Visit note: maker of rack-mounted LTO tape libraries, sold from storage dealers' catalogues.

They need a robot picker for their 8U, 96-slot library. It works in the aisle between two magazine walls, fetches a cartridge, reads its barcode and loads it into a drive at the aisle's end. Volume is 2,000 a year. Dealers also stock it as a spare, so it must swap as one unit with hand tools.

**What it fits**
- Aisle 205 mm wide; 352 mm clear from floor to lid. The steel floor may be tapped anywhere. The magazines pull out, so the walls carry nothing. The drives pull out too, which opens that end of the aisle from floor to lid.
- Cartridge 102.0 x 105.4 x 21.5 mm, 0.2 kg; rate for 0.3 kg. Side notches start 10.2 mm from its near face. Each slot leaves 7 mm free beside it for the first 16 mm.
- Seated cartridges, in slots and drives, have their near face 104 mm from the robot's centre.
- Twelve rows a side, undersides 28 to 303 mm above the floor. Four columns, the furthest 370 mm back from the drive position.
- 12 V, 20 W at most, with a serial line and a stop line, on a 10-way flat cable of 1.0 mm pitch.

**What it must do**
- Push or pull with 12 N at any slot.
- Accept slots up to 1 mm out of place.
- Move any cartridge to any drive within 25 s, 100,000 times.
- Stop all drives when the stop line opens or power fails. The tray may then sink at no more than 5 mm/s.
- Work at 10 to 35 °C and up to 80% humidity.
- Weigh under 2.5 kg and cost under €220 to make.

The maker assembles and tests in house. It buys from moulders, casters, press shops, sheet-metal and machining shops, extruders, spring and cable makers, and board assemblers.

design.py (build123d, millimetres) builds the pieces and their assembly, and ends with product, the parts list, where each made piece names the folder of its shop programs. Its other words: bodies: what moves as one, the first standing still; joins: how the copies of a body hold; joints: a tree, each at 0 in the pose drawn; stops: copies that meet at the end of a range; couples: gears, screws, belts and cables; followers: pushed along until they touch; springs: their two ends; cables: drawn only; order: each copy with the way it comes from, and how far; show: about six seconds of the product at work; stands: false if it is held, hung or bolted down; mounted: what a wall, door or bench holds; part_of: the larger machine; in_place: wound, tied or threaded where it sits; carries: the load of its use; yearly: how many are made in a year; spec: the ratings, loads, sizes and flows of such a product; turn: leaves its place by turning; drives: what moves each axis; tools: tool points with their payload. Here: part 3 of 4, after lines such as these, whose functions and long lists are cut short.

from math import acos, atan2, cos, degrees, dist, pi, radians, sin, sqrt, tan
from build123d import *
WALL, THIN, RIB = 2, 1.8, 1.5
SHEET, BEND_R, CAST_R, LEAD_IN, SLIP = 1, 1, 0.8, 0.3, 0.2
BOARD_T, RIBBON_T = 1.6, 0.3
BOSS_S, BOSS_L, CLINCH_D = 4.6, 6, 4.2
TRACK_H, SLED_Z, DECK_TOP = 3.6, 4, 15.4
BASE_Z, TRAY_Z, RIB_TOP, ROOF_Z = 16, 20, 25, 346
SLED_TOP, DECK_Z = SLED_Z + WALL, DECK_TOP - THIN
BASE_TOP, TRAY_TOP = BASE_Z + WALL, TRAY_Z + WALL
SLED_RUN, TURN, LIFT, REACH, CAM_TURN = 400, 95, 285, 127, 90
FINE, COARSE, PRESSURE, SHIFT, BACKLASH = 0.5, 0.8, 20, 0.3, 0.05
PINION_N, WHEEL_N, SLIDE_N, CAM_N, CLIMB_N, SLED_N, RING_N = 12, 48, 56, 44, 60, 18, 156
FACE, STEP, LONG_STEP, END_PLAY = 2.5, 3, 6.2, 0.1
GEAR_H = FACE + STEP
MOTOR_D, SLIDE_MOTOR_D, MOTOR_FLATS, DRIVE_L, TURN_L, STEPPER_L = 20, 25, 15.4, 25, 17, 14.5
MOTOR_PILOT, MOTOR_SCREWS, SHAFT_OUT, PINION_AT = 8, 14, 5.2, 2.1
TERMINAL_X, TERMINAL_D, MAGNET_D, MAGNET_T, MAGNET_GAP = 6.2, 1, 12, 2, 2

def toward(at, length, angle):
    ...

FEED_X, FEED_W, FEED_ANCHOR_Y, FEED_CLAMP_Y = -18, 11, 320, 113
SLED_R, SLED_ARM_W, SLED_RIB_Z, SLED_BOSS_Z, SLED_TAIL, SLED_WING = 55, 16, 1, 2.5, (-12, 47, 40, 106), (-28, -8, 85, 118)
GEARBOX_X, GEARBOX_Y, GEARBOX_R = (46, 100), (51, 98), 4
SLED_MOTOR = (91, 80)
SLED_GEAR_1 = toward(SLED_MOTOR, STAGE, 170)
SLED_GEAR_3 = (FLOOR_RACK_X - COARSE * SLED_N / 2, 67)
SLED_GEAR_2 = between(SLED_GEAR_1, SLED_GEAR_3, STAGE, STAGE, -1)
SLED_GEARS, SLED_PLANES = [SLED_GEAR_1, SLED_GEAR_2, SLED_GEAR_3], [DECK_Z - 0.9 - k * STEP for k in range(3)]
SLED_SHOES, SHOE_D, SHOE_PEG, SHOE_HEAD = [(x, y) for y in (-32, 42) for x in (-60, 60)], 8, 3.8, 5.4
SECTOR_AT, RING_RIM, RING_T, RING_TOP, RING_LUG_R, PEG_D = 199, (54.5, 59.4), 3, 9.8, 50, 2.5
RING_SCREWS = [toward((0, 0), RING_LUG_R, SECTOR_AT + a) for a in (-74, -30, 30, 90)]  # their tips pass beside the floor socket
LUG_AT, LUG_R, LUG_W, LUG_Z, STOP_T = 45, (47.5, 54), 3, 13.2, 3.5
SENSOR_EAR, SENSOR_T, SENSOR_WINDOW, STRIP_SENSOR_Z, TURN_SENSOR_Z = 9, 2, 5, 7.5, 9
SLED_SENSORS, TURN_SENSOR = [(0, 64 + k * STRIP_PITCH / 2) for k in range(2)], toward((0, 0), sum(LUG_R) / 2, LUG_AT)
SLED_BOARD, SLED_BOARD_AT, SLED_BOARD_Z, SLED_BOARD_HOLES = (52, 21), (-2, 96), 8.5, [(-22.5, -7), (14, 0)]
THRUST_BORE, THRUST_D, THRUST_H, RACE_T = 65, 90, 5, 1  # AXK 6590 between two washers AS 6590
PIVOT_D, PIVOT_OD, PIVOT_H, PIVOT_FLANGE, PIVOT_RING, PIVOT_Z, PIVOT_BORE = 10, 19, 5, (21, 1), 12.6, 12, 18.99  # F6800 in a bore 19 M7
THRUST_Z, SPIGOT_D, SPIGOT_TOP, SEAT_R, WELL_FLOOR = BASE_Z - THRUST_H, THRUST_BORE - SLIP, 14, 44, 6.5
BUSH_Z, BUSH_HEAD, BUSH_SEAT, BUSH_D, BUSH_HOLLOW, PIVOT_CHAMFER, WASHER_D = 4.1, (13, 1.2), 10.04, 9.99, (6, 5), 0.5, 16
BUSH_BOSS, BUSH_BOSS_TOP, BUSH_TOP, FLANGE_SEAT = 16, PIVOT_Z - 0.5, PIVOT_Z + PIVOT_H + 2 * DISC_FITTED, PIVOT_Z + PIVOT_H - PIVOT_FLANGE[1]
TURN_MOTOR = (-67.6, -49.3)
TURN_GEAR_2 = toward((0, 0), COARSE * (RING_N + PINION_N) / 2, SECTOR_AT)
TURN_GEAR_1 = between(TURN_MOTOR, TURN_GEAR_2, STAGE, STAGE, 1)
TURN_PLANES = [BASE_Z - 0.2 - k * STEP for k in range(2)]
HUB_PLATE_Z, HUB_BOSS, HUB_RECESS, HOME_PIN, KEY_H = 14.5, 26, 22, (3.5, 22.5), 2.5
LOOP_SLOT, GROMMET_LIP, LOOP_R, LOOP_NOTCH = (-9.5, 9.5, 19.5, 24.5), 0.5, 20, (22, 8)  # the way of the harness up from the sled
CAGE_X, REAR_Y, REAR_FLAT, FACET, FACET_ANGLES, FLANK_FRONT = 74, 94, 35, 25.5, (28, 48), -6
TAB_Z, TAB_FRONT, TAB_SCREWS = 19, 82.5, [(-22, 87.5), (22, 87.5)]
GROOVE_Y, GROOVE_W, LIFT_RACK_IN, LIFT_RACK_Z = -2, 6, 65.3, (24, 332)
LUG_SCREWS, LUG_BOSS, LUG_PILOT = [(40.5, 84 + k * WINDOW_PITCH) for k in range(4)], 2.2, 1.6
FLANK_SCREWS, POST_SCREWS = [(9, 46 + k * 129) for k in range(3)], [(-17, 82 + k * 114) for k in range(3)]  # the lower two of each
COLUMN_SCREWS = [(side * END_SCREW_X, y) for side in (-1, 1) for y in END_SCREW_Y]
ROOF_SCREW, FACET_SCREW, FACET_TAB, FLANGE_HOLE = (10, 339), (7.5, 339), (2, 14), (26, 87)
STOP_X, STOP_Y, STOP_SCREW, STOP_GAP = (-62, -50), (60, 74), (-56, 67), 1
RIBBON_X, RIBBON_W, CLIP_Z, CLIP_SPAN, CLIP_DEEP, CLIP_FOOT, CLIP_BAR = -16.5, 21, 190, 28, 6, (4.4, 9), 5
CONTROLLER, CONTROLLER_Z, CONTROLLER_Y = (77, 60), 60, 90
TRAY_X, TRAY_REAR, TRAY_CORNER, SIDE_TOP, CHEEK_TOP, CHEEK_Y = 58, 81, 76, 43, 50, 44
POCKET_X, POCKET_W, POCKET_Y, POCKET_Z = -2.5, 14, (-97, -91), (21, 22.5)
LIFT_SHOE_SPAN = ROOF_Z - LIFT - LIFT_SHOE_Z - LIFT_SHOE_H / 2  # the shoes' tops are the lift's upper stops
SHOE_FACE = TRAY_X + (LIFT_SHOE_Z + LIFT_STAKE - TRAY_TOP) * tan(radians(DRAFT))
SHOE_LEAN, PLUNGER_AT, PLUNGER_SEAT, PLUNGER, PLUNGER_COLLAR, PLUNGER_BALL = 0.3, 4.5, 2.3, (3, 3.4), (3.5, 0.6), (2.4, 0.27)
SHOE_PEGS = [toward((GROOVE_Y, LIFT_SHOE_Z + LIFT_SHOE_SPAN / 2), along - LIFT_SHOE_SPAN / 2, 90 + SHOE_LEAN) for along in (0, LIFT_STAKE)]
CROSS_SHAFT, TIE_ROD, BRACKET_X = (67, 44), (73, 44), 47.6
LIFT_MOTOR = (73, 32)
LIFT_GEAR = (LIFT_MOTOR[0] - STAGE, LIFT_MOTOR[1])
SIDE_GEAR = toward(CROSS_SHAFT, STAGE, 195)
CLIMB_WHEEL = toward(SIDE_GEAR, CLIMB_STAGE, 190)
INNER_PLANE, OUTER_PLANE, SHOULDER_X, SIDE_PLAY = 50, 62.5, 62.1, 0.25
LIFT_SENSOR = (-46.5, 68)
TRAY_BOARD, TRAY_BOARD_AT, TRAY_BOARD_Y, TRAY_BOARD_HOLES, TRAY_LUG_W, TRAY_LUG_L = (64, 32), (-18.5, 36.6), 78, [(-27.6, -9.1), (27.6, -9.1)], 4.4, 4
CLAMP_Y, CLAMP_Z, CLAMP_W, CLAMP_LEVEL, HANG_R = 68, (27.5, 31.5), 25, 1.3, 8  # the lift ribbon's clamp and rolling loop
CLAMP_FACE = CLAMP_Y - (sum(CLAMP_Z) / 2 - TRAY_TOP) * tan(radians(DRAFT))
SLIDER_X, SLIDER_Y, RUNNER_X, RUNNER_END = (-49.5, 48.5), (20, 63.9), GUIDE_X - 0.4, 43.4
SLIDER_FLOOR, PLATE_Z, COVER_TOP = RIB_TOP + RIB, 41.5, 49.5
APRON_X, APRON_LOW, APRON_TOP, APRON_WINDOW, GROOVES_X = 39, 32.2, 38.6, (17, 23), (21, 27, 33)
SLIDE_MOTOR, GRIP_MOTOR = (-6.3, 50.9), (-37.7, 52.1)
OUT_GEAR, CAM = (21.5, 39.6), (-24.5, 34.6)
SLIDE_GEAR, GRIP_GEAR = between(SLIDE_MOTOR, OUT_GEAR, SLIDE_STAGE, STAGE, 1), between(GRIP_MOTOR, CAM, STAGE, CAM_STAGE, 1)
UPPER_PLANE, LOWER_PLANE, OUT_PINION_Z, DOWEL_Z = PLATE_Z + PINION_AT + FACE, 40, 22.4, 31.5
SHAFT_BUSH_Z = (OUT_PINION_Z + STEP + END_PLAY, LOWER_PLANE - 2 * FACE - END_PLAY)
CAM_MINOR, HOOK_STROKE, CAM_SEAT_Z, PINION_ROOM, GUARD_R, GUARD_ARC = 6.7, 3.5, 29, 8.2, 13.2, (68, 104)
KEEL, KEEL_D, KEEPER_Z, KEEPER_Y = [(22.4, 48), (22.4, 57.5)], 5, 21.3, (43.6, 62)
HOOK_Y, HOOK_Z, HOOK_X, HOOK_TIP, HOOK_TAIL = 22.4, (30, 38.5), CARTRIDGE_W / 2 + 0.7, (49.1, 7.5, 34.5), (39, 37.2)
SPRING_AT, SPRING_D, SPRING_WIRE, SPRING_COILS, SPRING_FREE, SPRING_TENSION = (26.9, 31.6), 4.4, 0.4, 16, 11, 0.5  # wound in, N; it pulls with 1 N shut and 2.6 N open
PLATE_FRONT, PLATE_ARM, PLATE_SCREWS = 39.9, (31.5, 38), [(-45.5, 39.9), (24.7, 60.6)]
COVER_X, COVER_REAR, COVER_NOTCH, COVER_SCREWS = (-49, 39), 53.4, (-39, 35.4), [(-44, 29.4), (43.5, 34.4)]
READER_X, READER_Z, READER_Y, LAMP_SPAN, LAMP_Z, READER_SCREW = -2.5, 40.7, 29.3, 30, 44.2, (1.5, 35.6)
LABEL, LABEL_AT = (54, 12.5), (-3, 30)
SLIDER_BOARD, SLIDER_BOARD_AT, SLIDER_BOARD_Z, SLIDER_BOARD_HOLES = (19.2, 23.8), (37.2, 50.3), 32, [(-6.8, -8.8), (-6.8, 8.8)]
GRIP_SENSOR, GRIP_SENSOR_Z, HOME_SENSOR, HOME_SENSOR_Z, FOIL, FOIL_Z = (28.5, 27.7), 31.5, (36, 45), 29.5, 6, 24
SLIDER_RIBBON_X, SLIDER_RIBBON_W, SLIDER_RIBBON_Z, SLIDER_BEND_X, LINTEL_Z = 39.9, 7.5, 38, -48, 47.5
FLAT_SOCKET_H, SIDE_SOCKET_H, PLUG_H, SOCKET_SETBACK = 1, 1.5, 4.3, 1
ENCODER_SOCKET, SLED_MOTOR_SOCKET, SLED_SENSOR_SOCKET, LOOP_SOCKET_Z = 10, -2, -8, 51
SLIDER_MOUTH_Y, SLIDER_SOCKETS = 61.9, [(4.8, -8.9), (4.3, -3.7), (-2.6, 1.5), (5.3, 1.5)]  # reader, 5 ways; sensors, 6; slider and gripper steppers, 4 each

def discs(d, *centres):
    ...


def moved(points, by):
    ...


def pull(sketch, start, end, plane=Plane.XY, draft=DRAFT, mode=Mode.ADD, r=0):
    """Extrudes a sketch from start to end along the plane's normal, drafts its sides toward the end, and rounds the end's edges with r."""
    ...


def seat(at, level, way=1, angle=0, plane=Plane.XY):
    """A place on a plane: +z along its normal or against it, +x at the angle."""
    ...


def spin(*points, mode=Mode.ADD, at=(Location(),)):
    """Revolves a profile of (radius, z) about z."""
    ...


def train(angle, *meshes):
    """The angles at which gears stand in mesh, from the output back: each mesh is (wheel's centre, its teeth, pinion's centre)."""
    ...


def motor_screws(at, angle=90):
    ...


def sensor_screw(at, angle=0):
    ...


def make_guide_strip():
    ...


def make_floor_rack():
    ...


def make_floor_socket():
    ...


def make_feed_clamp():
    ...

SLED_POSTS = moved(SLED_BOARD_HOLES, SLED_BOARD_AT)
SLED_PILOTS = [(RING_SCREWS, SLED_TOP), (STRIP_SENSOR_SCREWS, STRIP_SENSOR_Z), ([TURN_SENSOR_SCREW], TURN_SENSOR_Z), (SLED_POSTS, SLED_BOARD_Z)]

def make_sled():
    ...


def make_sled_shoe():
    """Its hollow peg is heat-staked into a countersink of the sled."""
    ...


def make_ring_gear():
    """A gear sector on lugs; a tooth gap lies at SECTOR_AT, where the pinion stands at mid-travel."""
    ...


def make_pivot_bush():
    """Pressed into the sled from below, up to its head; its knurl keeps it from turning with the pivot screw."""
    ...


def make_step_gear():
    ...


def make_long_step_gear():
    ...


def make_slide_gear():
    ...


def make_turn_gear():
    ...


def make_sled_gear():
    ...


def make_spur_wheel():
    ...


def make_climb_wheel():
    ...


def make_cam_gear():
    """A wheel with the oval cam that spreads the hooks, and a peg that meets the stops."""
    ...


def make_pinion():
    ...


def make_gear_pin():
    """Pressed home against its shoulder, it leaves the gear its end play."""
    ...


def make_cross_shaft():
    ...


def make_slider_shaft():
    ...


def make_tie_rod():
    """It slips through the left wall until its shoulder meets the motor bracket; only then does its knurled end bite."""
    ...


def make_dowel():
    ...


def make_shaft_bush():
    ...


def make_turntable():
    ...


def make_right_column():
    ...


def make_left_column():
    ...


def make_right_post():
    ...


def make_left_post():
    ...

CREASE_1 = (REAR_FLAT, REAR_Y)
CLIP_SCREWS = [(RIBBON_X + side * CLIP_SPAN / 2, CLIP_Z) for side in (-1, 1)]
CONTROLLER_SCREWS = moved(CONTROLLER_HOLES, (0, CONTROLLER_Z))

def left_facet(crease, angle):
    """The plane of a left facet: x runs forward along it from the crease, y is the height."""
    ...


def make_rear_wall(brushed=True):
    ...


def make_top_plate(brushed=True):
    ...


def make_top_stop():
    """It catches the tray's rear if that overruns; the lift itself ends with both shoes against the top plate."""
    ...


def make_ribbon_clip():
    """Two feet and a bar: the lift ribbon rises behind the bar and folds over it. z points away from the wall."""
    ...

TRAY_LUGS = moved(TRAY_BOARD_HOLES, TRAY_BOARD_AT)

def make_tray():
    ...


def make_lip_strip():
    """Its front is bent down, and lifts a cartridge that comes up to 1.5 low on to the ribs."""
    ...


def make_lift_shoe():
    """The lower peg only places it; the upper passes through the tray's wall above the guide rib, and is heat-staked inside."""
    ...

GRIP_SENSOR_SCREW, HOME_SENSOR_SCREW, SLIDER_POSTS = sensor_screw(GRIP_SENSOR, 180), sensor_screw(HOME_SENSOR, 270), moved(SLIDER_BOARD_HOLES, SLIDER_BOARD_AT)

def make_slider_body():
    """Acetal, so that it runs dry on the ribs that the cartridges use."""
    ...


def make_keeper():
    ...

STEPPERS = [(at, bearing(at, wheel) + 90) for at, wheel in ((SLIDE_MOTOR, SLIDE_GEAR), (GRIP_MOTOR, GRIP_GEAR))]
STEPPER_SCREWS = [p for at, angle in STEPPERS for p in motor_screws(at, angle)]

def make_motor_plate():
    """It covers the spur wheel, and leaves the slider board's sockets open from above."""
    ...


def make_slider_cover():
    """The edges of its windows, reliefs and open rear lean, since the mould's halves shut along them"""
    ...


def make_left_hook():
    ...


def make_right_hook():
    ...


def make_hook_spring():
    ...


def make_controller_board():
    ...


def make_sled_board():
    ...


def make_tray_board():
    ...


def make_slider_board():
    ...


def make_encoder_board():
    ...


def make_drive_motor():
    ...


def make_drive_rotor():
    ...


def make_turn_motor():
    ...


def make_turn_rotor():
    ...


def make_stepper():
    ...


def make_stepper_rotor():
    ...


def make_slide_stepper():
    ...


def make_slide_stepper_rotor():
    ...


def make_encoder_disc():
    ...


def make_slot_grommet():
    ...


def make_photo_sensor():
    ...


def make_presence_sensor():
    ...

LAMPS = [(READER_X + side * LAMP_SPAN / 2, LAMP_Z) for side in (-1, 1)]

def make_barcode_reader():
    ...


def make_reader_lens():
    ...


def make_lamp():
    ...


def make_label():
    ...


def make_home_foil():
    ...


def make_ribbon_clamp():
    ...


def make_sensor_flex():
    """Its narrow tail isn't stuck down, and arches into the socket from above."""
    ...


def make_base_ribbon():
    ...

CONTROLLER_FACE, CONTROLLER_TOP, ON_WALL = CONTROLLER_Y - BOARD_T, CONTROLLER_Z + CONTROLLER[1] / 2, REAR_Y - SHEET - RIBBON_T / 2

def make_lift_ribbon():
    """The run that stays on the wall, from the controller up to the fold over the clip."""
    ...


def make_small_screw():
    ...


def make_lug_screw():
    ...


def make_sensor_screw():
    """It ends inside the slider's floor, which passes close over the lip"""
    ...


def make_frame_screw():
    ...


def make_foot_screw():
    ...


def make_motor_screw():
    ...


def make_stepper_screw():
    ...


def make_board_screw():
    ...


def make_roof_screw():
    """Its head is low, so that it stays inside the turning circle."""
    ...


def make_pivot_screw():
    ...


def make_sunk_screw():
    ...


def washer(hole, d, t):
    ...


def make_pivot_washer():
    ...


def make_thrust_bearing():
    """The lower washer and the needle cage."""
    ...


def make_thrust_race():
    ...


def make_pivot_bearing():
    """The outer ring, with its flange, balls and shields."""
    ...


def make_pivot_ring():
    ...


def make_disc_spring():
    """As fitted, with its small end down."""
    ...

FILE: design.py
def make_spring_plunger():
    """With its ball pressed in by 0.4, as it is in the groove."""
    (collar_d, collar_h), (ball_d, proud) = PLUNGER_COLLAR, PLUNGER_BALL
    with BuildPart() as plunger:
        pull(discs(PLUNGER[0]), 0, -PLUNGER[1], draft=0)
        pull(discs(collar_d), 0, collar_h)
        with Locations((0, 0, collar_h + proud - ball_d / 2)):
            Sphere(ball_d / 2)
    return plunger.part


def make_standoff():
    return washer(3, CLINCH_D, REAR_Y - CONTROLLER_Y)


def make_clinch_nut():
    with BuildPart() as nut:
        spin((1.5, -0.9), (CLINCH_D / 2, -0.9), (CLINCH_D / 2, 0), (3.15, 0), (3.15, 1.5), (1.5, 1.5))
    return nut.part


# ---- The gears' angles as they stand in mesh, from each output back to its motor
SLED_ANGLES = train(0, (SLED_GEAR_3, WHEEL_N, SLED_GEAR_2), (SLED_GEAR_2, WHEEL_N, SLED_GEAR_1), (SLED_GEAR_1, WHEEL_N, SLED_MOTOR))
TURN_ANGLES = train(SECTOR_AT + 180, (TURN_GEAR_2, WHEEL_N, TURN_GEAR_1), (TURN_GEAR_1, WHEEL_N, TURN_MOTOR))
LIFT_ANGLES = train(180, (CLIMB_WHEEL, CLIMB_N, SIDE_GEAR), (SIDE_GEAR, WHEEL_N, CROSS_SHAFT), (CROSS_SHAFT, WHEEL_N, LIFT_GEAR), (LIFT_GEAR, WHEEL_N, LIFT_MOTOR))
SLIDE_ANGLES = train(180, (OUT_GEAR, WHEEL_N, SLIDE_GEAR), (SLIDE_GEAR, SLIDE_N, SLIDE_MOTOR))
GRIP_ANGLES = train(90, (CAM, CAM_N, GRIP_GEAR), (GRIP_GEAR, WHEEL_N, GRIP_MOTOR))

if __name__ == "__main__":
    YZ, XZ, SIDES = Plane.YZ, Plane.XZ, (-1, 1)
    step_gear, spur_wheel, climb_wheel, pinion, gear_pin = make_step_gear(), make_spur_wheel(), make_climb_wheel(), make_pinion(), make_gear_pin()
    drive_motor, drive_rotor, disc_spring, plunger, roof_screw = make_drive_motor(), make_drive_rotor(), make_disc_spring(), make_spring_plunger(), make_roof_screw()
    encoder, disc, sensor, floor_shoe, guide_shoe, bush, dowel, lamp = make_encoder_board(), make_encoder_disc(), make_photo_sensor(), make_sled_shoe(), make_lift_shoe(), make_shaft_bush(), make_dowel(), make_lamp()
    small, lug_screw, frame_screw, foot_screw, motor_screw = make_small_screw(), make_lug_screw(), make_frame_screw(), make_foot_screw(), make_motor_screw()
    stepper_screw, board_screw, sunk_screw, standoff, clinch_nut = make_stepper_screw(), make_board_screw(), make_sunk_screw(), make_standoff(), make_clinch_nut()

    sled_motor, turn_motor, lift_motor = seat(SLED_MOTOR, DECK_TOP, -1), seat(TURN_MOTOR, BASE_TOP, -1), seat(LIFT_MOTOR, BRACKET_X, 1, 0, YZ)
    slide_motor, grip_motor = (seat(at, PLATE_Z, 1, angle - 90) for at, angle in STEPPERS)
    backs = [place * Pos(0, 0, -length) * Rot(180, 0, 0) for place, length in ((sled_motor, DRIVE_L), (turn_motor, TURN_L), (lift_motor, DRIVE_L))]
    shoes = [seat(SHOE_PEGS[0], side * SHOE_FACE, side, SHOE_LEAN + (0 if side > 0 else 180), YZ) for side in SIDES]
    plungers = [shoe * seat((y, PLUNGER_AT), side * way * PLUNGER_SEAT, side * way, 0, YZ) for shoe, side in zip(shoes, SIDES) for y, way in ((0, -1), (LIFT_SHOE_SPAN, 1))]
    roof_screws = [seat(ROOF_SCREW, -REAR_Y, -1, 0, XZ), seat(FACET_SCREW, 0, plane=left_facet(CREASE_1, FACET_ANGLES[0]))]

    assembly = Compound(children=[
        make_guide_strip(),  # Guide strip-1
        make_floor_rack(),  # Floor rack-1
        Pos(FEED_X, FEED_ANCHOR_Y) * make_floor_socket(),  # Floor socket-1
        make_sled(),  # Sled-1
        *[Pos(*at) * floor_shoe for at in SLED_SHOES],  # Sled shoe
        make_ring_gear(),  # Ring gear-1
        Pos(0, 0, BUSH_Z) * make_pivot_bush(),  # Pivot bush-1
        Pos(0, 0, THRUST_Z) * make_thrust_bearing(),  # Thrust bearing-1
        Pos(0, 0, BASE_Z - RACE_T) * make_thrust_race(),  # Thrust race-1
        Pos(0, 0, PIVOT_Z) * make_pivot_bearing(),  # Pivot bearing-1
        Pos(0, 0, PIVOT_Z) * make_pivot_ring(),  # Pivot ring-1
        *[seat((0, 0), z, way) * disc_spring for z, way in ((PIVOT_Z + PIVOT_H, 1), (BUSH_TOP, -1))],  # Disc spring
        Pos(0, 0, BUSH_TOP) * make_pivot_washer(),  # Pivot washer-1
        Pos(0, 0, BUSH_TOP + SHEET) * make_pivot_screw(),  # Pivot screw-1

        Pos(FEED_X, FEED_CLAMP_Y, SLED_TOP) * make_feed_clamp(),  # Feed clamp-1
        seat(SLED_BOARD_AT, SLED_BOARD_Z) * make_sled_board(),  # Sled board-1
        *[seat(at, STRIP_SENSOR_Z + SENSOR_T, -1) * sensor for at in SLED_SENSORS],  # Photo sensor
        seat(TURN_SENSOR, TURN_SENSOR_Z, 1, LUG_AT - 90) * sensor,  # Photo sensor-3
        seat(LIFT_SENSOR, RIB_TOP + SENSOR_T, -1) * sensor,  # Photo sensor-4
        seat(HOME_SENSOR, HOME_SENSOR_Z + SENSOR_T, -1, 270) * sensor,  # Photo sensor-5
        seat(GRIP_SENSOR, GRIP_SENSOR_Z + SENSOR_T, -1, 180) * sensor,  # Photo sensor-6
        *[place * drive_motor for place in (sled_motor, lift_motor)],  # Drive motor
        *[place * drive_rotor for place in (sled_motor, lift_motor)],  # Drive rotor
        turn_motor * make_turn_motor(),  # Turn motor-1
        turn_motor * make_turn_rotor(),  # Turn rotor-1
        slide_motor * make_slide_stepper(),  # Slide stepper-1
        slide_motor * make_slide_stepper_rotor(),  # Slide stepper rotor-1
        grip_motor * make_stepper(),  # Stepper-1
        grip_motor * make_stepper_rotor(),  # Stepper rotor-1
        *[place * encoder for place in backs],  # Encoder board
        *[place * Pos(0, 0, BOARD_T + MAGNET_GAP) * disc for place in backs],  # Encoder disc
        seat(SLED_MOTOR, DECK_TOP - PINION_AT, -1, SLED_ANGLES[3]) * pinion,  # Pinion-1
        seat(TURN_MOTOR, BASE_TOP - PINION_AT, -1, TURN_ANGLES[2]) * pinion,  # Pinion-2
        seat(LIFT_MOTOR, BRACKET_X + PINION_AT, 1, LIFT_ANGLES[4], YZ) * pinion,  # Pinion-3
        seat(SLIDE_MOTOR, PLATE_Z + PINION_AT, 1, SLIDE_ANGLES[2]) * pinion,  # Pinion-4
        seat(GRIP_MOTOR, PLATE_Z + PINION_AT, 1, GRIP_ANGLES[2]) * pinion,  # Pinion-5
        *[seat(CROSS_SHAFT, side * SHOULDER_X, side, LIFT_ANGLES[2], YZ) * pinion for side in SIDES],  # Pinion
        seat(OUT_GEAR, OUT_PINION_Z, 1, SLIDE_ANGLES[0]) * pinion,  # Pinion-8
        seat(SLED_GEAR_1, SLED_PLANES[0], -1, SLED_ANGLES[2]) * step_gear,  # Step gear-1
        seat(SLED_GEAR_2, SLED_PLANES[1], -1, SLED_ANGLES[1]) * step_gear,  # Step gear-2
        seat(TURN_GEAR_1, TURN_PLANES[0], -1, TURN_ANGLES[1]) * step_gear,  # Step gear-3
        seat(LIFT_GEAR, INNER_PLANE, 1, LIFT_ANGLES[3], YZ) * step_gear,  # Step gear-4
        *[seat(SIDE_GEAR, side * OUTER_PLANE, side, LIFT_ANGLES[1], YZ) * step_gear for side in SIDES],  # Step gear
        seat(SLED_GEAR_3, SLED_PLANES[2], -1, SLED_ANGLES[0]) * make_sled_gear(),  # Sled gear-1
        seat(TURN_GEAR_2, TURN_PLANES[1], -1, TURN_ANGLES[0]) * make_turn_gear(),  # Turn gear-1
        *[seat(CLIMB_WHEEL, side * (OUTER_PLANE + GEAR_H), -side, LIFT_ANGLES[0], YZ) * climb_wheel for side in SIDES],  # Climb wheel
        seat(CROSS_SHAFT, INNER_PLANE + GEAR_H, -1, LIFT_ANGLES[2], YZ) * spur_wheel,  # Spur wheel-1
        seat(OUT_GEAR, LOWER_PLANE, -1, SLIDE_ANGLES[0]) * spur_wheel,  # Spur wheel-2
        seat(SLIDE_GEAR, UPPER_PLANE, -1, SLIDE_ANGLES[1]) * make_slide_gear(),  # Slide gear-1
        seat(GRIP_GEAR, UPPER_PLANE, -1, GRIP_ANGLES[1]) * make_long_step_gear(),  # Long step gear-1
        seat(CAM, LOWER_PLANE, -1, GRIP_ANGLES[0]) * make_cam_gear(),  # Cam gear-1
        *[seat(at, level - GEAR_H - END_PLAY) * gear_pin for at, level in zip(SLED_GEARS, SLED_PLANES)],  # Gear pin
        *[seat(at, level - GEAR_H - END_PLAY) * gear_pin for at, level in zip((TURN_GEAR_1, TURN_GEAR_2), TURN_PLANES)],  # Gear pin
        seat(LIFT_GEAR, INNER_PLANE - END_PLAY, 1, 0, YZ) * gear_pin,  # Gear pin-6
        *[seat(at, side * (OUTER_PLANE + GEAR_H + END_PLAY), -side, 0, YZ) * gear_pin for at in (SIDE_GEAR, CLIMB_WHEEL) for side in SIDES],  # Gear pin
        seat(CAM, LOWER_PLANE + END_PLAY, -1) * gear_pin,  # Gear pin-11
        *[seat(at, DOWEL_Z) * dowel for at in (SLIDE_GEAR, GRIP_GEAR)],  # Dowel
        make_turntable(),  # Turntable-1
        make_slot_grommet(),  # Slot grommet-1
        make_left_column(),  # Left column-1
        make_right_column(),  # Right column-1
        make_left_post(),  # Left post-1
        make_right_post(),  # Right post-1
        make_rear_wall(),  # Rear wall-1
        make_top_plate(),  # Top plate-1
        make_top_stop(),  # Top stop-1
        seat((RIBBON_X, CLIP_Z), SHEET - REAR_Y, 1, 0, XZ) * make_ribbon_clip(),  # Ribbon clip-1
        seat((0, CONTROLLER_Z), -CONTROLLER_Y, 1, 0, XZ) * make_controller_board(),  # Controller board-1
        *[seat(at, -REAR_Y, 1, 0, XZ) * standoff for at in CONTROLLER_SCREWS],  # Standoff
        *[seat(at, TAB_Z + SHEET) * clinch_nut for at in TAB_SCREWS],  # Clinch nut
        *[place * seat((0, 0), -2 * SHEET, -1) * clinch_nut for place in roof_screws],  # Clinch nut
        make_base_ribbon(),  # Base ribbon-1
        make_lift_ribbon(),  # Lift ribbon-1
        make_tray(),  # Tray-1
        make_lip_strip(),  # Lip strip-1
        Pos(POCKET_X, POCKET_Y[0], POCKET_Z[0]) * make_presence_sensor(),  # Presence sensor-1
        make_sensor_flex(),  # Sensor flex-1
        seat(HOME_SENSOR, FOIL_Z) * make_home_foil(),  # Home foil-1
        seat((RIBBON_X, sum(CLAMP_Z) / 2), -CLAMP_FACE, -1, 0, XZ) * make_ribbon_clamp(),  # Ribbon clamp-1
        *[place * guide_shoe for place in shoes],  # Lift shoe
        *[place * plunger for place in plungers],  # Spring plunger
        seat(CROSS_SHAFT, 0, 1, 0, YZ) * make_cross_shaft(),  # Cross shaft-1
        *[seat(CROSS_SHAFT, side * (SHOULDER_X - END_PLAY), -side, 0, YZ) * bush for side in SIDES],  # Shaft bush
        *[seat(OUT_GEAR, z, way) * bush for z, way in zip(SHAFT_BUSH_Z, (1, -1))],  # Shaft bush
        seat(TIE_ROD, -TRAY_X, 1, 0, YZ) * make_tie_rod(),  # Tie rod-1
        seat(TRAY_BOARD_AT, -TRAY_BOARD_Y - BOARD_T, 1, 0, XZ) * make_tray_board(),  # Tray board-1
        make_slider_body(),  # Slider body-1
        make_keeper(),  # Keeper-1
        seat(OUT_GEAR, OUT_PINION_Z + STEP, -1) * make_slider_shaft(),  # Slider shaft-1
        make_motor_plate(),  # Motor plate-1
        make_slider_cover(),  # Slider cover-1
        make_left_hook(),  # Left hook-1
        make_right_hook(),  # Right hook-1
        seat(SPRING_AT, CAM[0] - CAM_MINOR, 1, 0, YZ) * make_hook_spring(),  # Hook spring-1
        seat(SLIDER_BOARD_AT, SLIDER_BOARD_Z) * make_slider_board(),  # Slider board-1
        make_barcode_reader(),  # Barcode reader-1
        seat((READER_X, LAMP_Z), -HOOK_Y - RIB, 1, 0, XZ) * make_reader_lens(),  # Reader lens-1
        *[seat(at, -READER_Y, 1, 0, XZ) * lamp for at in LAMPS],  # Lamp
        seat(LABEL_AT, COVER_TOP) * make_label(),  # Label-1
        *[seat(at, SLED_TOP + RING_T) * small for at in RING_SCREWS],  # Small screw
        *[seat(at, top + SENSOR_T) * small for places, top in SLED_PILOTS[1:3] for at in places],  # Small screw
        *[seat(at, SLED_BOARD_Z + BOARD_T) * small for at in SLED_POSTS],  # Small screw
        *[seat(at, -REAR_Y, -1, 0, XZ) * small for at in CLIP_SCREWS],  # Small screw
        seat(sensor_screw(LIFT_SENSOR), RIB_TOP + SENSOR_T) * small,  # Small screw-12
        *[seat(at, -TRAY_BOARD_Y - BOARD_T, -1, 0, XZ) * small for at in TRAY_LUGS],  # Small screw
        *[seat(at, SLIDER_BOARD_Z + BOARD_T) * small for at in SLIDER_POSTS],  # Small screw
        seat(GRIP_SENSOR_SCREW, GRIP_SENSOR_Z + SENSOR_T) * small,  # Small screw-17
        *[seat(at, PLATE_Z + SHEET) * small for at in PLATE_SCREWS],  # Small screw
        seat(READER_SCREW, READER_Z + RIB) * small,  # Small screw-20
        *[seat(at, PLATE_Z + SHEET + RIB) * small for at in COVER_SCREWS],  # Small screw
        *[seat(at, KEEPER_Z, -1) * small for at in KEEL],  # Small screw
        *[seat(at, side * CAGE_X, side, 0, YZ) * lug_screw for side in SIDES for at in LUG_SCREWS],  # Lug screw
        seat(HOME_SENSOR_SCREW, HOME_SENSOR_Z + SENSOR_T) * make_sensor_screw(),  # Sensor screw-1
        *[seat(at, side * CAGE_X, side, 0, YZ) * frame_screw for places in (FLANK_SCREWS, POST_SCREWS) for side in SIDES for at in places],  # Frame screw
        *[seat(at, ROOF_Z + SHEET) * frame_screw for at in [*COLUMN_SCREWS, STOP_SCREW]],  # Frame screw
        *[seat(at, BASE_Z, -1) * foot_screw for at in COLUMN_SCREWS],  # Foot screw
        *[seat(at, DECK_Z, -1) * motor_screw for at in motor_screws(SLED_MOTOR)],  # Motor screw
        *[seat(at, BASE_Z, -1) * motor_screw for at in motor_screws(TURN_MOTOR)],  # Motor screw
        *[seat(at, BRACKET_X + THIN - 0.1, 1, 0, YZ) * motor_screw for at in motor_screws(LIFT_MOTOR)],  # Motor screw
        *[seat(at, PLATE_Z + SHEET) * stepper_screw for at in STEPPER_SCREWS],  # Stepper screw
        *[seat(at, BOARD_T - CONTROLLER_Y, 1, 0, XZ) * board_screw for at in CONTROLLER_SCREWS],  # Board screw
        *[place * roof_screw for place in roof_screws],  # Roof screw
        *[seat(at, BASE_Z, -1) * sunk_screw for at in TAB_SCREWS],  # Sunk screw
    ])


def copies(name, *numbers):
    return [f"{name}-{n}" for n in numbers]


def made(name, material, finish, **more):
    return {name: {"folder": name.lower().replace(" ", "_"), "material": material, "finish": finish, **more}}


def bought(name, sold_as, material, finish, grams, **more):
    return {name: {"bought": sold_as, "material": material, "finish": finish, "grams": grams, **more}}


def hinge(name, on, at, plane=Plane.XY, **more):
    return {"name": name, "type": "hinge", "on": on, "moves": name, "at": list(plane.from_local_coords(at)), "axis": list(plane.z_dir), **more}


def mesh(follows, drive, ratio, *pair):
    return {"follows": follows, "drive": drive, "ratio": ratio, "between": list(pair)}


def put(names, way, travel=30):
    return {"put": [names] if isinstance(names, str) else names, "from": list(way), "travel": travel}


def motor_group(name, can, shaft, number, pinion, way):
    back = [-v for v in way]
    encoder = [put(f"Encoder board-{number}", back), put(f"Encoder disc-{number}", back)] if number else []
    return {"group": name, "steps": [{"put": [can, shaft]}, *encoder, put(pinion, way)]}


def lead(d, finish, *through):
    return {"d": d, "finish": finish, "through": [[body, list(at), list(way)] for body, at, way in through]}


def flat_cable(width, across, *through, end=None):
    lies = [*[across] * (len(through) - 1), end or across]
    return [lead(1, "white plastic", *((body, Vector(at) + Vector(lie) * (k - (width - 1) / 2), way) for (body, at, way), lie in zip(through, lies))) for k in range(width)]


def pair(d, *through):
    return [lead(d, "black rubber", *((body, Vector(at) + Vector(1, 1, 0) * side * d * 0.36, way) for body, at, way in through)) for side in (-1, 1)]


def lying(body, at, heading, bundled=False, pitch=0.8):
    """Where the harness's wires pass a level point: side by side, or bundled four by four."""
    way = Vector(*toward((0, 0), 1, heading))
    across = Vector(UP).cross(way)
    return [(body, Vector(at) + (across * (k // 4 - 1.5) + Vector(UP) * (k % 4 - 1.5) if bundled else across * (k - 7)) * pitch, way) for k in range(LOOP_WIRES)]


def standing(body, at, way, across=(-1, 0, 0), pitch=0.8):
    return [(body, Vector(at) + Vector(across) * (k - 7) * pitch, way) for k in range(LOOP_WIRES)]


def on(body, *points):
    return [(body, at, way) for at, way in points]


def on_edge(body, *points):
    return [(body, (*at, SLIDER_RIBBON_Z), way) for at, way in points]


UP, DOWN, RIGHT, LEFT, BACK, FRONT = (0, 0, 1), (0, 0, -1), (1, 0, 0), (-1, 0, 0), (0, 1, 0), (0, -1, 0)
BLACK, POM, NYLON, STEEL, ALLOY = "black plastic", "acetal (POM)", "PA6-GF30", "galvanised steel DX51D", "aluminium A380"
PBT = "PBT-GF30"  # tray and columns keep their sizes in damp air
FACE_THREADS = [{"male": False, "d": 2, "pitch": 0.4, "from": [*p, 0], "to": [*p, -3.6]} for p in motor_screws((0, 0))]
DRIVE_MOTOR = "brush motor 20 x 25, 12 V, 1.5 mNm at 10000 rpm, 0.25 A, stall 1.1 A, shaft knurled at both ends"
TURN_MOTOR_NAME = "brush motor 20 x 17, 12 V, 1.2 mNm at 6000 rpm, 0.15 A, stall 0.5 A, shaft knurled at both ends"
STEPPER = "tin-can stepper motor 20 x 14.5, 12 V, 0.25 A a phase, 18 deg, 4 mNm pull-out at 1000 steps a second, knurled shaft"
SLIDE_STEPPER = "tin-can stepper motor 25 x 14.5, 12 V, 0.25 A a phase, 18 deg, 5.3 mNm pull-out at 1200 steps a second, knurled shaft"
THRUST_BEARING, PIVOT_BEARING = "needle thrust bearing AXK 6590 with two washers AS 6590, 65 x 90 x 5", "flanged ball bearing F6800ZZ, 10 x 19 x 5"
SCANNER = "barcode scan engine, 5 V 60 mA, with a lens seat and two lamp sockets"
RATIO, FACET_OUT = WHEEL_N / PINION_N, left_facet(CREASE_1, FACET_ANGLES[0]).z_dir

# ---- Where the cables meet their sockets, and their ways
SLED_FACE, SLED_EDGES = SLED_BOARD_Z + BOARD_T, [SLED_BOARD_AT[1] + side * (SLED_BOARD[1] / 2 - SOCKET_SETBACK) for side in (-1, 1)]
FLAT_Z, SIDE_Z, LANE_Z = SLED_FACE + FLAT_SOCKET_H, SLED_FACE + SIDE_SOCKET_H, BASE_TOP + 0.5
LOOP_WIRES, LOOP_Y, LOOP_Z, LOOP_MOUTH = 15, LOOP_SLOT[2] + 1.6, WELL_FLOOR + 1.8, SLED_BOARD_AT[0] + SLED_BOARD[0] / 2 - SOCKET_SETBACK
SLED_PLUG = (SLED_MOTOR[0], SLED_MOTOR[1] + ENCODER_SOCKET, DECK_TOP + DRIVE_L + BOARD_T + PLUG_H)
TURN_PLUG = (TURN_MOTOR[0], TURN_MOTOR[1] + ENCODER_SOCKET, BASE_TOP + TURN_L + BOARD_T + PLUG_H)
LIFT_PLUG = (BRACKET_X - DRIVE_L - BOARD_T - PLUG_H, LIFT_MOTOR[0], LIFT_MOTOR[1] - ENCODER_SOCKET)
TRAY_BOARD_TOP, TRAY_MOUTH_Y, CLAMPED_Y = TRAY_BOARD_AT[1] + TRAY_BOARD[1] / 2, TRAY_BOARD_Y - FLAT_SOCKET_H, CLAMP_FACE + CLAMP_LEVEL
HANG_Y, BEHIND_SLIDER = CLAMPED_Y + 2 * HANG_R, SLIDER_Y[1] + 0.6
SLIDER_BEND_R = (TRAY_MOUTH_Y - BEHIND_SLIDER) / 2
SLIDER_PLUGS = [(x, y, SLIDER_BOARD_Z + BOARD_T + PLUG_H) for x, y in moved(SLIDER_SOCKETS, SLIDER_BOARD_AT)]
ARCH_Z, FLOOR_LEAD_Z = SLIDER_PLUGS[0][2] + 5.5, SLIDER_FLOOR + 1

product = {
    "name": "Tape library cartridge robot, 8U",
    "yearly": 2000,
    "part_of": "8U LTO tape library",
    "stands": False,
    "mounted": ["Guide strip-1", "Floor rack-1", "Floor socket-1"],
    "pieces": {
        **made("Guide strip", POM, BLACK), **made("Floor rack", NYLON, BLACK), **made("Sled", ALLOY, "aluminium"), **made("Sled shoe", POM, "white plastic", set=True),
        **made("Ring gear", POM, BLACK), **made("Pivot bush", "brass C360", "brass"), **made("Turntable", ALLOY, "#2b2726 paint"),
        **made("Left column", PBT, "#171515 plastic"), **made("Right column", PBT, "#171515 plastic"),
        **made("Left post", STEEL, "#625a5c paint"), **made("Right post", STEEL, "#625a5c paint"),
        **made("Rear wall", STEEL, "zinc steel"), **made("Top plate", STEEL, "zinc steel"), **made("Top stop", "PC-ABS", BLACK), **made("Ribbon clip", "PC-ABS", BLACK),
        **made("Tray", PBT, "#2b2722 plastic"), **made("Lip strip", "stainless steel 304", "stainless steel"), **made("Lift shoe", POM, "white plastic", set=True),
        **made("Tie rod", "stainless steel 303", "stainless steel"), **made("Cross shaft", "stainless steel 303", "stainless steel"), **made("Slider shaft", "stainless steel 303", "stainless steel"),
        **made("Pinion", "brass C360", "brass"), **made("Gear pin", "stainless steel 304", "stainless steel"),
        **made("Step gear", POM, BLACK), **made("Long step gear", POM, BLACK), **made("Slide gear", POM, BLACK), **made("Sled gear", POM, BLACK), **made("Turn gear", POM, BLACK),
        **made("Spur wheel", POM, BLACK), **made("Climb wheel", POM, BLACK), **made("Cam gear", POM, BLACK),
        **made("Slider body", POM, BLACK), **made("Slider cover", "PC-ABS", "#2b2722 plastic"), **made("Motor plate", STEEL, "zinc steel"), **made("Keeper", STEEL, "zinc steel"),
        **made("Left hook", "stainless steel 304", "stainless steel"), **made("Right hook", "stainless steel 304", "stainless steel"), **made("Hook spring", "stainless steel 304", "stainless steel"),
        **made("Controller board", "FR4", "#1f7a5a plastic"), **made("Sled board", "FR4", "#1f7a5a plastic"), **made("Tray board", "FR4", "#1f7a5a plastic"),
        **made("Slider board", "FR4", "#1f7a5a plastic"), **made("Encoder board", "FR4", "#1f7a5a plastic"),
        **bought("Drive motor", DRIVE_MOTOR, "steel", "zinc steel", 25, threads=FACE_THREADS), **bought("Drive rotor", DRIVE_MOTOR, "steel", "steel", 0.9),
        **bought("Turn motor", TURN_MOTOR_NAME, "steel", "zinc steel", 17, threads=FACE_THREADS), **bought("Turn rotor", TURN_MOTOR_NAME, "steel", "steel", 0.7),
        **bought("Stepper", STEPPER, "steel", "zinc steel", 21, threads=FACE_THREADS), **bought("Stepper rotor", STEPPER, "steel", "steel", 0.5),
        **bought("Slide stepper", SLIDE_STEPPER, "steel", "zinc steel", 32, threads=FACE_THREADS), **bought("Slide stepper rotor", SLIDE_STEPPER, "steel", "steel", 0.5),
        **bought("Thrust bearing", THRUST_BEARING, "steel", "steel", 60), **bought("Thrust race", THRUST_BEARING, "steel", "steel", 23),
        **bought("Pivot bearing", PIVOT_BEARING, "steel", "steel", 4.3), **bought("Pivot ring", PIVOT_BEARING, "steel", "steel", 1.8),
        **bought("Disc spring", "disc spring DIN 2093 C 20, 20 x 10.2 x 0.5, 1.15 high when free, 219 N at 0.825", "spring steel", "blackened steel", 0.9),
        **bought("Spring plunger", "spring plunger 3 x 4, smooth with collar, acetal ball, 0.7 stroke, 3 N as fitted", "stainless steel 303", "stainless steel", 0.15),
        **bought("Home foil", "self-adhesive aluminium foil 6 x 6", "aluminium", "aluminium", 0.01),
        **bought("Encoder disc", "encoder magnet disc 12 x 2, plastic-bonded, 12 poles, bore 2", "PA6", "#9a9a98 plastic", 0.4),
        **bought("Photo sensor", "reflective photo sensor module, 5 V 20 mA, 3 leads", "PC", BLACK, 0.5),
        **bought("Presence sensor", "reflective cartridge sensor, 5 V 20 mA", "PC", "#c98f55 plastic", 0.4),
        **bought("Barcode reader", SCANNER, "PC", BLACK, 4), **bought("Reader lens", "plano-convex lens 4.4 mm", "glass", "clear", 0.05),
        "Lamp": {"bought": "LED 5", "finish": "#d9793a plastic"},
        **bought("Label", "self-adhesive polyester label 54 x 12.5", "PET", "white plastic", 0.1),
        **bought("Floor socket", "flat cable socket, 10 way, 1.0 pitch", "PA6", "white plastic", 0.5),
        **bought("Sensor flex", "polyimide flex circuit with a stiffened tail, 6 way, 0.5 pitch", "PET", "#9a6230 plastic", 0.6, flexible=True),
        **bought("Base ribbon", "flat flexible cable, 8 way, 1.0 pitch, folded, with a crimped six-wire tail and plug", "PET", "white plastic", 1.5, flexible=True),
        **bought("Lift ribbon", "flat flexible cable, 20 way, 1.0 pitch, high flex", "PET", "white plastic", 4, flexible=True),
        **bought("Shaft bush", "sintered bronze flanged bush 3 x 5 x 4", "sintered bronze", "bronze", 0.45),
        **bought("Slot grommet", "slit rubber grommet for a slot 19 x 5", "rubber", "black rubber", 0.2),
        **bought("Feed clamp", "self-adhesive flat cable clamp, 11 wide", "PA6", "white plastic", 0.5),
        **bought("Ribbon clamp", "self-adhesive flat cable clamp, 21 wide", "PA6", "white plastic", 0.3),
        **bought("Roof screw", "ultra-low head screw M3x4, head 6 x 0.8", "steel", "zinc steel", 0.4, threads=[{"male": True, "d": 3, "pitch": 0.5, "from": [0, 0, 0], "to": [0, 0, -4]}]),
        **bought("Pivot washer", "steel washer 3.2 x 16 x 1", "steel", "zinc steel", 1.5),
        **bought("Motor screw", "countersunk screw ISO 7046 M2x4", "steel", "zinc steel", 0.12, threads=[{"male": True, "d": 2, "pitch": 0.4, "from": [0, 0, -1.2], "to": [0, 0, -4]}]),
        **bought("Lug screw", "thread-forming screw for plastics 2 x 5, pan head, flat tip", "steel", "zinc steel", 0.2, threads=[{"male": True, "d": 2, "pitch": -0.8, "from": [0, 0, 0], "to": [0, 0, -5]}]),
        **bought("Sensor screw", "thread-forming screw for plastics 2 x 6, pan head, flat tip", "steel", "zinc steel", 0.22, threads=[{"male": True, "d": 2, "pitch": -0.8, "from": [0, 0, 0], "to": [0, 0, -6]}]),
        **bought("Foot screw", "thread-forming screw for plastics 2.5 x 10, countersunk, flat tip", "steel", "zinc steel", 0.4, threads=[{"male": True, "d": 2.5, "pitch": -1.1, "from": [0, 0, -1.3], "to": [0, 0, -10]}]),
        "Dowel": {"bought": "ISO2338 2x16"}, "Standoff": {"bought": "STANDOFF M3x4"}, "Clinch nut": {"bought": "CLINCH M3"},
        "Small screw": {"bought": "TAPPING 2.2x6.5"}, "Frame screw": {"bought": "TAPPING 2.9x9.5"},
        "Stepper screw": {"bought": "ISO7045 M2x4"}, "Board screw": {"bought": "ISO7045 M3x5"}, "Pivot screw": {"bought": "ISO7045 M3x6"}, "Sunk screw": {"bought": "ISO10642 M3x6"},
    },
    "bodies": {
        "library": ["Guide strip-1", "Floor rack-1", "Floor socket-1"],
        "sled": ["Sled-1", *copies("Sled shoe", 1, 2, 3, 4), "Ring gear-1", "Pivot bush-1", "Thrust bearing-1", "Pivot ring-1", *copies("Disc spring", 1, 2), "Pivot washer-1", "Pivot screw-1",
                 "Feed clamp-1", "Sled board-1", *copies("Photo sensor", 1, 2, 3), "Drive motor-1", "Encoder board-1", *copies("Gear pin", 1, 2, 3), *copies("Small screw", *range(1, 10)), *copies("Motor screw", 1, 2)],
        "sled rotor": ["Drive rotor-1", "Encoder disc-1", "Pinion-1"], "sled gear 1": ["Step gear-1"], "sled gear 2": ["Step gear-2"], "sled gear 3": ["Sled gear-1"],
        "cage": ["Turntable-1", "Thrust race-1", "Pivot bearing-1", "Slot grommet-1", "Left column-1", "Right column-1", "Left post-1", "Right post-1", "Rear wall-1", "Top plate-1", "Top stop-1", "Ribbon clip-1", "Controller board-1", "Base ribbon-1", "Lift ribbon-1",
                 "Turn motor-1", "Encoder board-2", *copies("Gear pin", 4, 5), *copies("Standoff", 1, 2, 3, 4), *copies("Clinch nut", 1, 2, 3, 4), *copies("Small screw", 10, 11), *copies("Lug screw", *range(1, 9)),
                 *copies("Frame screw", *range(1, 18)), *copies("Foot screw", 1, 2, 3, 4), *copies("Motor screw", 3, 4), *copies("Board screw", 1, 2, 3, 4), *copies("Roof screw", 1, 2), *copies("Sunk screw", 1, 2)],
        "turn rotor": ["Turn rotor-1", "Encoder disc-2", "Pinion-2"], "turn gear 1": ["Step gear-3"], "turn gear 2": ["Turn gear-1"],
        "tray": ["Tray-1", "Lip strip-1", "Presence sensor-1", "Sensor flex-1", "Home foil-1", "Ribbon clamp-1", *copies("Lift shoe", 1, 2), *copies("Spring plunger", 1, 2, 3, 4), *copies("Shaft bush", 1, 2),
                 "Tie rod-1", "Tray board-1", "Photo sensor-4", "Drive motor-2", "Encoder board-3", *copies("Gear pin", *range(6, 11)), *copies("Small screw", 12, 13, 14), *copies("Motor screw", 5, 6)],
        "lift rotor": ["Drive rotor-2", "Encoder disc-3", "Pinion-3"], "lift gear": ["Step gear-4"], "cross shaft": ["Cross shaft-1", "Spur wheel-1", "Pinion-6", "Pinion-7"],
        "left side gear": ["Step gear-5"], "right side gear": ["Step gear-6"], "left climb wheel": ["Climb wheel-1"], "right climb wheel": ["Climb wheel-2"],
        "slider": ["Slider body-1", "Keeper-1", "Motor plate-1", "Slider cover-1", "Slider board-1", "Barcode reader-1", "Reader lens-1", *copies("Lamp", 1, 2), "Label-1", "Hook spring-1",
                   "Slide stepper-1", "Stepper-1", *copies("Photo sensor", 5, 6), *copies("Shaft bush", 3, 4), *copies("Dowel", 1, 2), "Gear pin-11", *copies("Small screw", *range(15, 25)), "Sensor screw-1", *copies("Stepper screw", 1, 2, 3, 4)],
        "slide rotor": ["Slide stepper rotor-1", "Pinion-4"], "slide gear": ["Slide gear-1"], "slide shaft": ["Slider shaft-1", "Spur wheel-2", "Pinion-8"],
        "grip rotor": ["Stepper rotor-1", "Pinion-5"], "grip gear": ["Long step gear-1"], "cam": ["Cam gear-1"], "left hook": ["Left hook-1"], "right hook": ["Right hook-1"],
    },
    "joins": [
        *[[part, "Sled-1", "stake"] for part in copies("Sled shoe", 1, 2, 3, 4)], *[[part, "Tray-1", "stake"] for part in copies("Lift shoe", 1, 2)],
        *[[part, "Sled-1", "press"] for part in copies("Gear pin", 1, 2, 3) + ["Pivot bush-1"]],
        *[[part, "Turntable-1", "press"] for part in copies("Gear pin", 4, 5) + ["Pivot bearing-1"]],
        *[[f"Spring plunger-{n}", f"Lift shoe-{(n + 1) // 2}", "press"] for n in (1, 2, 3, 4)],
        *[[part, "Tray-1", "press"] for part in copies("Gear pin", *range(6, 11)) + copies("Shaft bush", 1, 2) + ["Tie rod-1"]],
        *[[part, "Slider body-1", "press"] for part in ["Gear pin-11", *copies("Shaft bush", 3, 4)]],
        *[[part, "Rear wall-1", "press"] for part in copies("Standoff", 1, 2, 3, 4) + copies("Clinch nut", 1, 2)],
        *[[part, "Top plate-1", "press"] for part in copies("Clinch nut", 3, 4)],
        *[[f"Pinion-{n}", shaft, "press"] for n, shaft in enumerate(["Drive rotor-1", "Turn rotor-1", "Drive rotor-2", "Slide stepper rotor-1", "Stepper rotor-1", "Cross shaft-1", "Cross shaft-1", "Slider shaft-1"], 1)],
        *[[f"Encoder disc-{n}", shaft, "press"] for n, shaft in enumerate(["Drive rotor-1", "Turn rotor-1", "Drive rotor-2"], 1)],
        *[[f"Encoder board-{n}", can, "solder"] for n, can in enumerate(["Drive motor-1", "Turn motor-1", "Drive motor-2"], 1)],
        ["Spur wheel-1", "Cross shaft-1", "press"], ["Spur wheel-2", "Slider shaft-1", "press"],
        ["Lamp-1", "Barcode reader-1", "solder"], ["Lamp-2", "Barcode reader-1", "solder"], ["Reader lens-1", "Barcode reader-1", "glue"], ["Presence sensor-1", "Tray-1", "glue"],
        # These are stuck on by their own adhesive backs or by double-sided tape
        ["Label-1", "Slider cover-1", "glue"], ["Feed clamp-1", "Sled-1", "glue"], ["Lip strip-1", "Tray-1", "glue"], ["Home foil-1", "Tray-1", "glue"], ["Ribbon clamp-1", "Tray-1", "glue"],
        ["Sensor flex-1", "Tray-1", "glue"], ["Base ribbon-1", "Turntable-1", "glue"], ["Lift ribbon-1", "Rear wall-1", "glue"],
        # The pivot screw has thread lock, which can be undone
        ["Pivot screw-1", "Pivot bush-1", "glue"],
    ],

    "joints": [
        {"name": "sled", "type": "slide", "on": "library", "moves": "sled", "at": [0, 0, TRACK_H], "axis": BACK, "range": [0, SLED_RUN]},
        {"name": "turn", "type": "hinge", "on": "sled", "moves": "cage", "at": [0, 0, BASE_Z], "axis": UP, "range": [-TURN, TURN]},
        {"name": "lift", "type": "slide", "on": "cage", "moves": "tray", "at": [0, GROOVE_Y, CLIMB_WHEEL[1]], "axis": UP, "range": [0, LIFT]},
        {"name": "slider", "type": "slide", "on": "tray", "moves": "slider", "at": [*OUT_GEAR, RIB_TOP], "axis": FRONT, "range": [0, REACH]},
        {"name": "grip", "type": "hinge", "on": "slider", "moves": "cam", "at": [*CAM, LOWER_PLANE - FACE], "axis": UP, "range": [0, CAM_TURN]},
        {"name": "left hook", "type": "slide", "on": "slider", "moves": "left hook", "at": [-APRON_X, HOOK_Y, SPRING_AT[1]], "axis": LEFT, "range": [0, HOOK_STROKE]},
        {"name": "right hook", "type": "slide", "on": "slider", "moves": "right hook", "at": [APRON_X, HOOK_Y, SPRING_AT[1]], "axis": RIGHT, "range": [0, HOOK_STROKE]},
        hinge("sled rotor", "sled", (*SLED_MOTOR, DECK_TOP)), hinge("sled gear 1", "sled", (*SLED_GEAR_1, SLED_PLANES[0] - FACE)),
        hinge("sled gear 2", "sled", (*SLED_GEAR_2, SLED_PLANES[1] - FACE)), hinge("sled gear 3", "sled", (*SLED_GEAR_3, SLED_PLANES[2] - FACE)),
        hinge("turn rotor", "cage", (*TURN_MOTOR, BASE_TOP)), hinge("turn gear 1", "cage", (*TURN_GEAR_1, TURN_PLANES[0] - FACE)), hinge("turn gear 2", "cage", (*TURN_GEAR_2, TURN_PLANES[1] - FACE)),
        hinge("lift rotor", "tray", (*LIFT_MOTOR, BRACKET_X), Plane.YZ), hinge("lift gear", "tray", (*LIFT_GEAR, INNER_PLANE + FACE), Plane.YZ), hinge("cross shaft", "tray", (*CROSS_SHAFT, 0), Plane.YZ),
        *[hinge(f"{hand} {name}", "tray", (*at, side * (OUTER_PLANE + FACE)), Plane.YZ) for hand, side in (("left", -1), ("right", 1)) for name, at in (("side gear", SIDE_GEAR), ("climb wheel", CLIMB_WHEEL))],
        hinge("slide rotor", "slider", (*SLIDE_MOTOR, PLATE_Z)), hinge("slide gear", "slider", (*SLIDE_GEAR, PLATE_Z)), hinge("slide shaft", "slider", (*OUT_GEAR, SLIDER_BOARD_Z)),
        hinge("grip rotor", "slider", (*GRIP_MOTOR, PLATE_Z)), hinge("grip gear", "slider", (*GRIP_GEAR, PLATE_Z)),
    ],
    "stops": [
        {"joint": "sled", "at": 0, "between": ["Sled-1", "Floor rack-1"]}, {"joint": "sled", "at": SLED_RUN, "between": ["Sled-1", "Floor rack-1"]},
        {"joint": "turn", "at": -TURN, "between": ["Turntable-1", "Sled-1"]}, {"joint": "turn", "at": TURN, "between": ["Turntable-1", "Sled-1"]},
        {"joint": "lift", "at": 0, "between": ["Tray-1", "Turntable-1"]}, *[{"joint": "lift", "at": LIFT, "between": [shoe, "Top plate-1"]} for shoe in copies("Lift shoe", 1, 2)],
        {"joint": "slider", "at": 0, "between": ["Keeper-1", "Tray-1"]}, {"joint": "slider", "at": REACH, "between": ["Keeper-1", "Tray-1"]},
        {"joint": "grip", "at": 0, "between": ["Cam gear-1", "Slider body-1"]}, {"joint": "grip", "at": CAM_TURN, "between": ["Cam gear-1", "Slider body-1"]},
    ],
    "couples": [
        mesh("sled gear 3", "sled", -360 / (pi * COARSE * SLED_N), "Sled gear-1", "Floor rack-1"), mesh("sled gear 2", "sled gear 3", -RATIO, "Step gear-2", "Sled gear-1"),
        mesh("sled gear 1", "sled gear 2", -RATIO, "Step gear-1", "Step gear-2"), mesh("sled rotor", "sled gear 1", -RATIO, "Pinion-1", "Step gear-1"),
        mesh("turn gear 2", "turn", RING_N / PINION_N, "Turn gear-1", "Ring gear-1"), mesh("turn gear 1", "turn gear 2", -RATIO, "Step gear-3", "Turn gear-1"), mesh("turn rotor", "turn gear 1", -RATIO, "Pinion-2", "Step gear-3"),
        mesh("left climb wheel", "lift", 360 / (pi * FINE * CLIMB_N), "Climb wheel-1", "Left column-1"), mesh("right climb wheel", "lift", 360 / (pi * FINE * CLIMB_N), "Climb wheel-2", "Right column-1"),
        mesh("left side gear", "left climb wheel", -CLIMB_N / PINION_N, "Step gear-5", "Climb wheel-1"), mesh("right side gear", "right climb wheel", -CLIMB_N / PINION_N, "Step gear-6", "Climb wheel-2"),
        mesh("cross shaft", "right side gear", -RATIO, "Pinion-7", "Step gear-6"),
        mesh("lift gear", "cross shaft", -RATIO, "Step gear-4", "Spur wheel-1"), mesh("lift rotor", "lift gear", -RATIO, "Pinion-3", "Step gear-4"),
        mesh("slide shaft", "slider", -360 / (pi * FINE * PINION_N), "Pinion-8", "Tray-1"), mesh("slide gear", "slide shaft", -RATIO, "Slide gear-1", "Spur wheel-2"), mesh("slide rotor", "slide gear", -SLIDE_N / PINION_N, "Pinion-4", "Slide gear-1"),
        mesh("grip gear", "grip", -CAM_N / PINION_N, "Long step gear-1", "Cam gear-1"), mesh("grip rotor", "grip gear", -RATIO, "Pinion-5", "Long step gear-1"),
    ],
    "followers": [{"joint": "left hook", "between": ["Left hook-1", "Cam gear-1"], "toward": -1}, {"joint": "right hook", "between": ["Right hook-1", "Cam gear-1"], "toward": -1}],
    "springs": [{"copy": "Hook spring-1", "from": ["left hook", [CAM[0] - CAM_MINOR, *SPRING_AT]], "to": ["right hook", [CAM[0] + CAM_MINOR, *SPRING_AT]]}],
    # Motor torque x ratio x 0.92 a mesh. The peaks are at the drivers' current limits, which spare the teeth, and at the steppers' pull-out.
    # Gear teeth and pins, the cam, the guide strip and the lift's grooves are greased. The tray's ribs and rack, which cartridges pass, run dry.
    "drives": [
        {"joint": "sled", "by": ["Drive motor-1", "Drive rotor-1"], "rated": 9.5, "peak": 22, "speed": 117},
        {"joint": "turn", "by": ["Turn motor-1", "Turn rotor-1"], "rated": 0.19, "peak": 0.41, "speed": 90},
        {"joint": "lift", "by": ["Drive motor-2", "Drive rotor-2"], "rated": 21, "peak": 31, "speed": 49},
        {"joint": "slider", "by": ["Slide stepper-1", "Slide stepper rotor-1"], "rated": 15, "peak": 25.5, "speed": 60},
        {"joint": "grip", "by": ["Stepper-1", "Stepper rotor-1"], "rated": 0.044, "peak": 0.049, "speed": 300},
    ],
    # Supply: +12 V, 2 A from the library's supply, by the feed, the sled board's fuse and the loop to the controller; +5 V, 0.3 A from the controller's converter.
    # Sled motor: DRV8870 U3 (limit 0.49 A), and its encoder: by the loop and the sled board. Sled home, sled position and rotation home sensors: the same way to ports of U1.
    # Turn motor: DRV8870 U4 (0.25 A), and its encoder: by the base ribbon. Lift motor: DRV8870 U5 (0.33 A) through relay K1, and its encoder: by the lift ribbon and the tray board.
    # Lift home sensor and presence sensor (amber flex): by the tray board. Slider and gripper steppers: DRV8848 U7 and U6 (0.25 A a phase); the slider's home sensor,
    # the sensor of the shut hook, and the barcode reader on U1's second serial port: by lift ribbon, tray board, slider ribbon and slider board.
    # Sled, turn and lift move only while the slider's home sensor sees its foil. The library's stop line holds the switch Q1 of the motors' 12 V closed: when a magazine
    # is released or the power fails, all five drives lose their supply, and K1 drops and shorts the lift motor; that and the plungers' drag brake the tray. There is no fan.
    "cables": [
        # feed, rolling along the library's floor and held by the clamp on the sled
        *flat_cable(10, RIGHT, ("library", (FEED_X, FEED_ANCHOR_Y + 3, WALL / 2), BACK), ("library", (FEED_X, FEED_ANCHOR_Y + 8, WALL / 2), BACK),
                    *on("sled", ((FEED_X, SLED_WING[3] + 10, FLAT_Z), FRONT), ((FEED_X, FEED_CLAMP_Y, FLAT_Z), FRONT), ((FEED_X, SLED_EDGES[1], FLAT_Z), FRONT))),
        # sled motor and encoder
        *pair(1.4, *on("sled", (SLED_PLUG, UP), ((SLED_PLUG[0] - 6, 93, SLED_PLUG[2] + 6), LEFT), ((SLED_PLUG[0] - 12, 95, SLED_PLUG[2]), DOWN), ((SLED_PLUG[0] - 12, 95, 23), DOWN),
             ((SLED_PLUG[0] - 18, 95.5, DECK_TOP + 1), LEFT), ((GEARBOX_X[0] + 8, 96, DECK_TOP + 1), LEFT), ((34, 112, SIDE_Z), LEFT), ((SLED_MOTOR_SOCKET + 7, 113, SIDE_Z), LEFT),
             ((SLED_MOTOR_SOCKET, SLED_EDGES[1], SIDE_Z), FRONT))),
        # the sled's two sensors over the strip, and the one under the turntable's lug
        *[core for k, (_, y) in enumerate(SLED_SENSORS) for core in pair(0.6, *on("sled", ((-4, y, STRIP_SENSOR_Z + 1), LEFT), ((SLED_SENSOR_SOCKET + k - 1, y + 4, STRIP_SENSOR_Z + 1), BACK),
             ((SLED_SENSOR_SOCKET + k - 1, SLED_SENSORS[1][1] + 4.5, STRIP_SENSOR_Z + 1.2), BACK), ((SLED_SENSOR_SOCKET + k - 1, SLED_EDGES[0], SIDE_Z), BACK)))],
        *pair(0.6, *on("sled", ((*toward(TURN_SENSOR, 4, LUG_AT + 90), TURN_SENSOR_Z + 1), (-1, 1, 0)), ((16, 62, SIDE_Z + 0.5), (-1, 1, 0)), ((SLED_SENSOR_SOCKET + 1, 83, SIDE_Z + 0.5), BACK),
             ((SLED_SENSOR_SOCKET + 1, SLED_EDGES[0], SIDE_Z), BACK))),
        # loop: 15 wires that pass under the thrust bearing, wind once round the pivot like a clock spring, rise through the turntable's grommet,
        # are taped on it side by side, and fan out into the controller's left edge; the upper plug goes through the slit grommet as the cage is set down
        *[lead(0.8, "black rubber", *wire) for wire in zip(
            lying("sled", (LOOP_MOUTH, SLED_BOARD_AT[1], SIDE_Z), 0, pitch=1), lying("sled", (36, 80, LOOP_Z + 1), 270, True), lying("sled", (LOOP_NOTCH[0], SEAT_R, LOOP_Z), 270, True),
            lying("sled", (LOOP_NOTCH[0], LOOP_R, LOOP_Z), 270, True), *(lying("sled", (*toward((0, 0), LOOP_R, a), LOOP_Z), a - 90, True) for a in (-10, -60, -110)),
            *(lying("cage", (*toward((0, 0), LOOP_R, a), LOOP_Z + 1), a - 90, True) for a in (-190, -225)),
            standing("cage", (0, LOOP_Y, HUB_PLATE_Z), UP), standing("cage", (0, LOOP_Y, BASE_TOP - 1.5), UP), lying("cage", (0, LOOP_Y + 2.5, LANE_Z + GROMMET_LIP), 90), lying("cage", (0, 30, LANE_Z), 90),
            lying("cage", (-20, 52, LANE_Z), 135), lying("cage", (-35, 67, LANE_Z), 120), lying("cage", (-42, 79, LANE_Z), 95), standing("cage", (-43, 82.7, 23), UP), standing("cage", (-45, 83, 38), UP),
            standing("cage", (SOCKET_SETBACK - CONTROLLER[0] / 2, CONTROLLER_FACE - SIDE_SOCKET_H, LOOP_SOCKET_Z), RIGHT, UP, 1))],
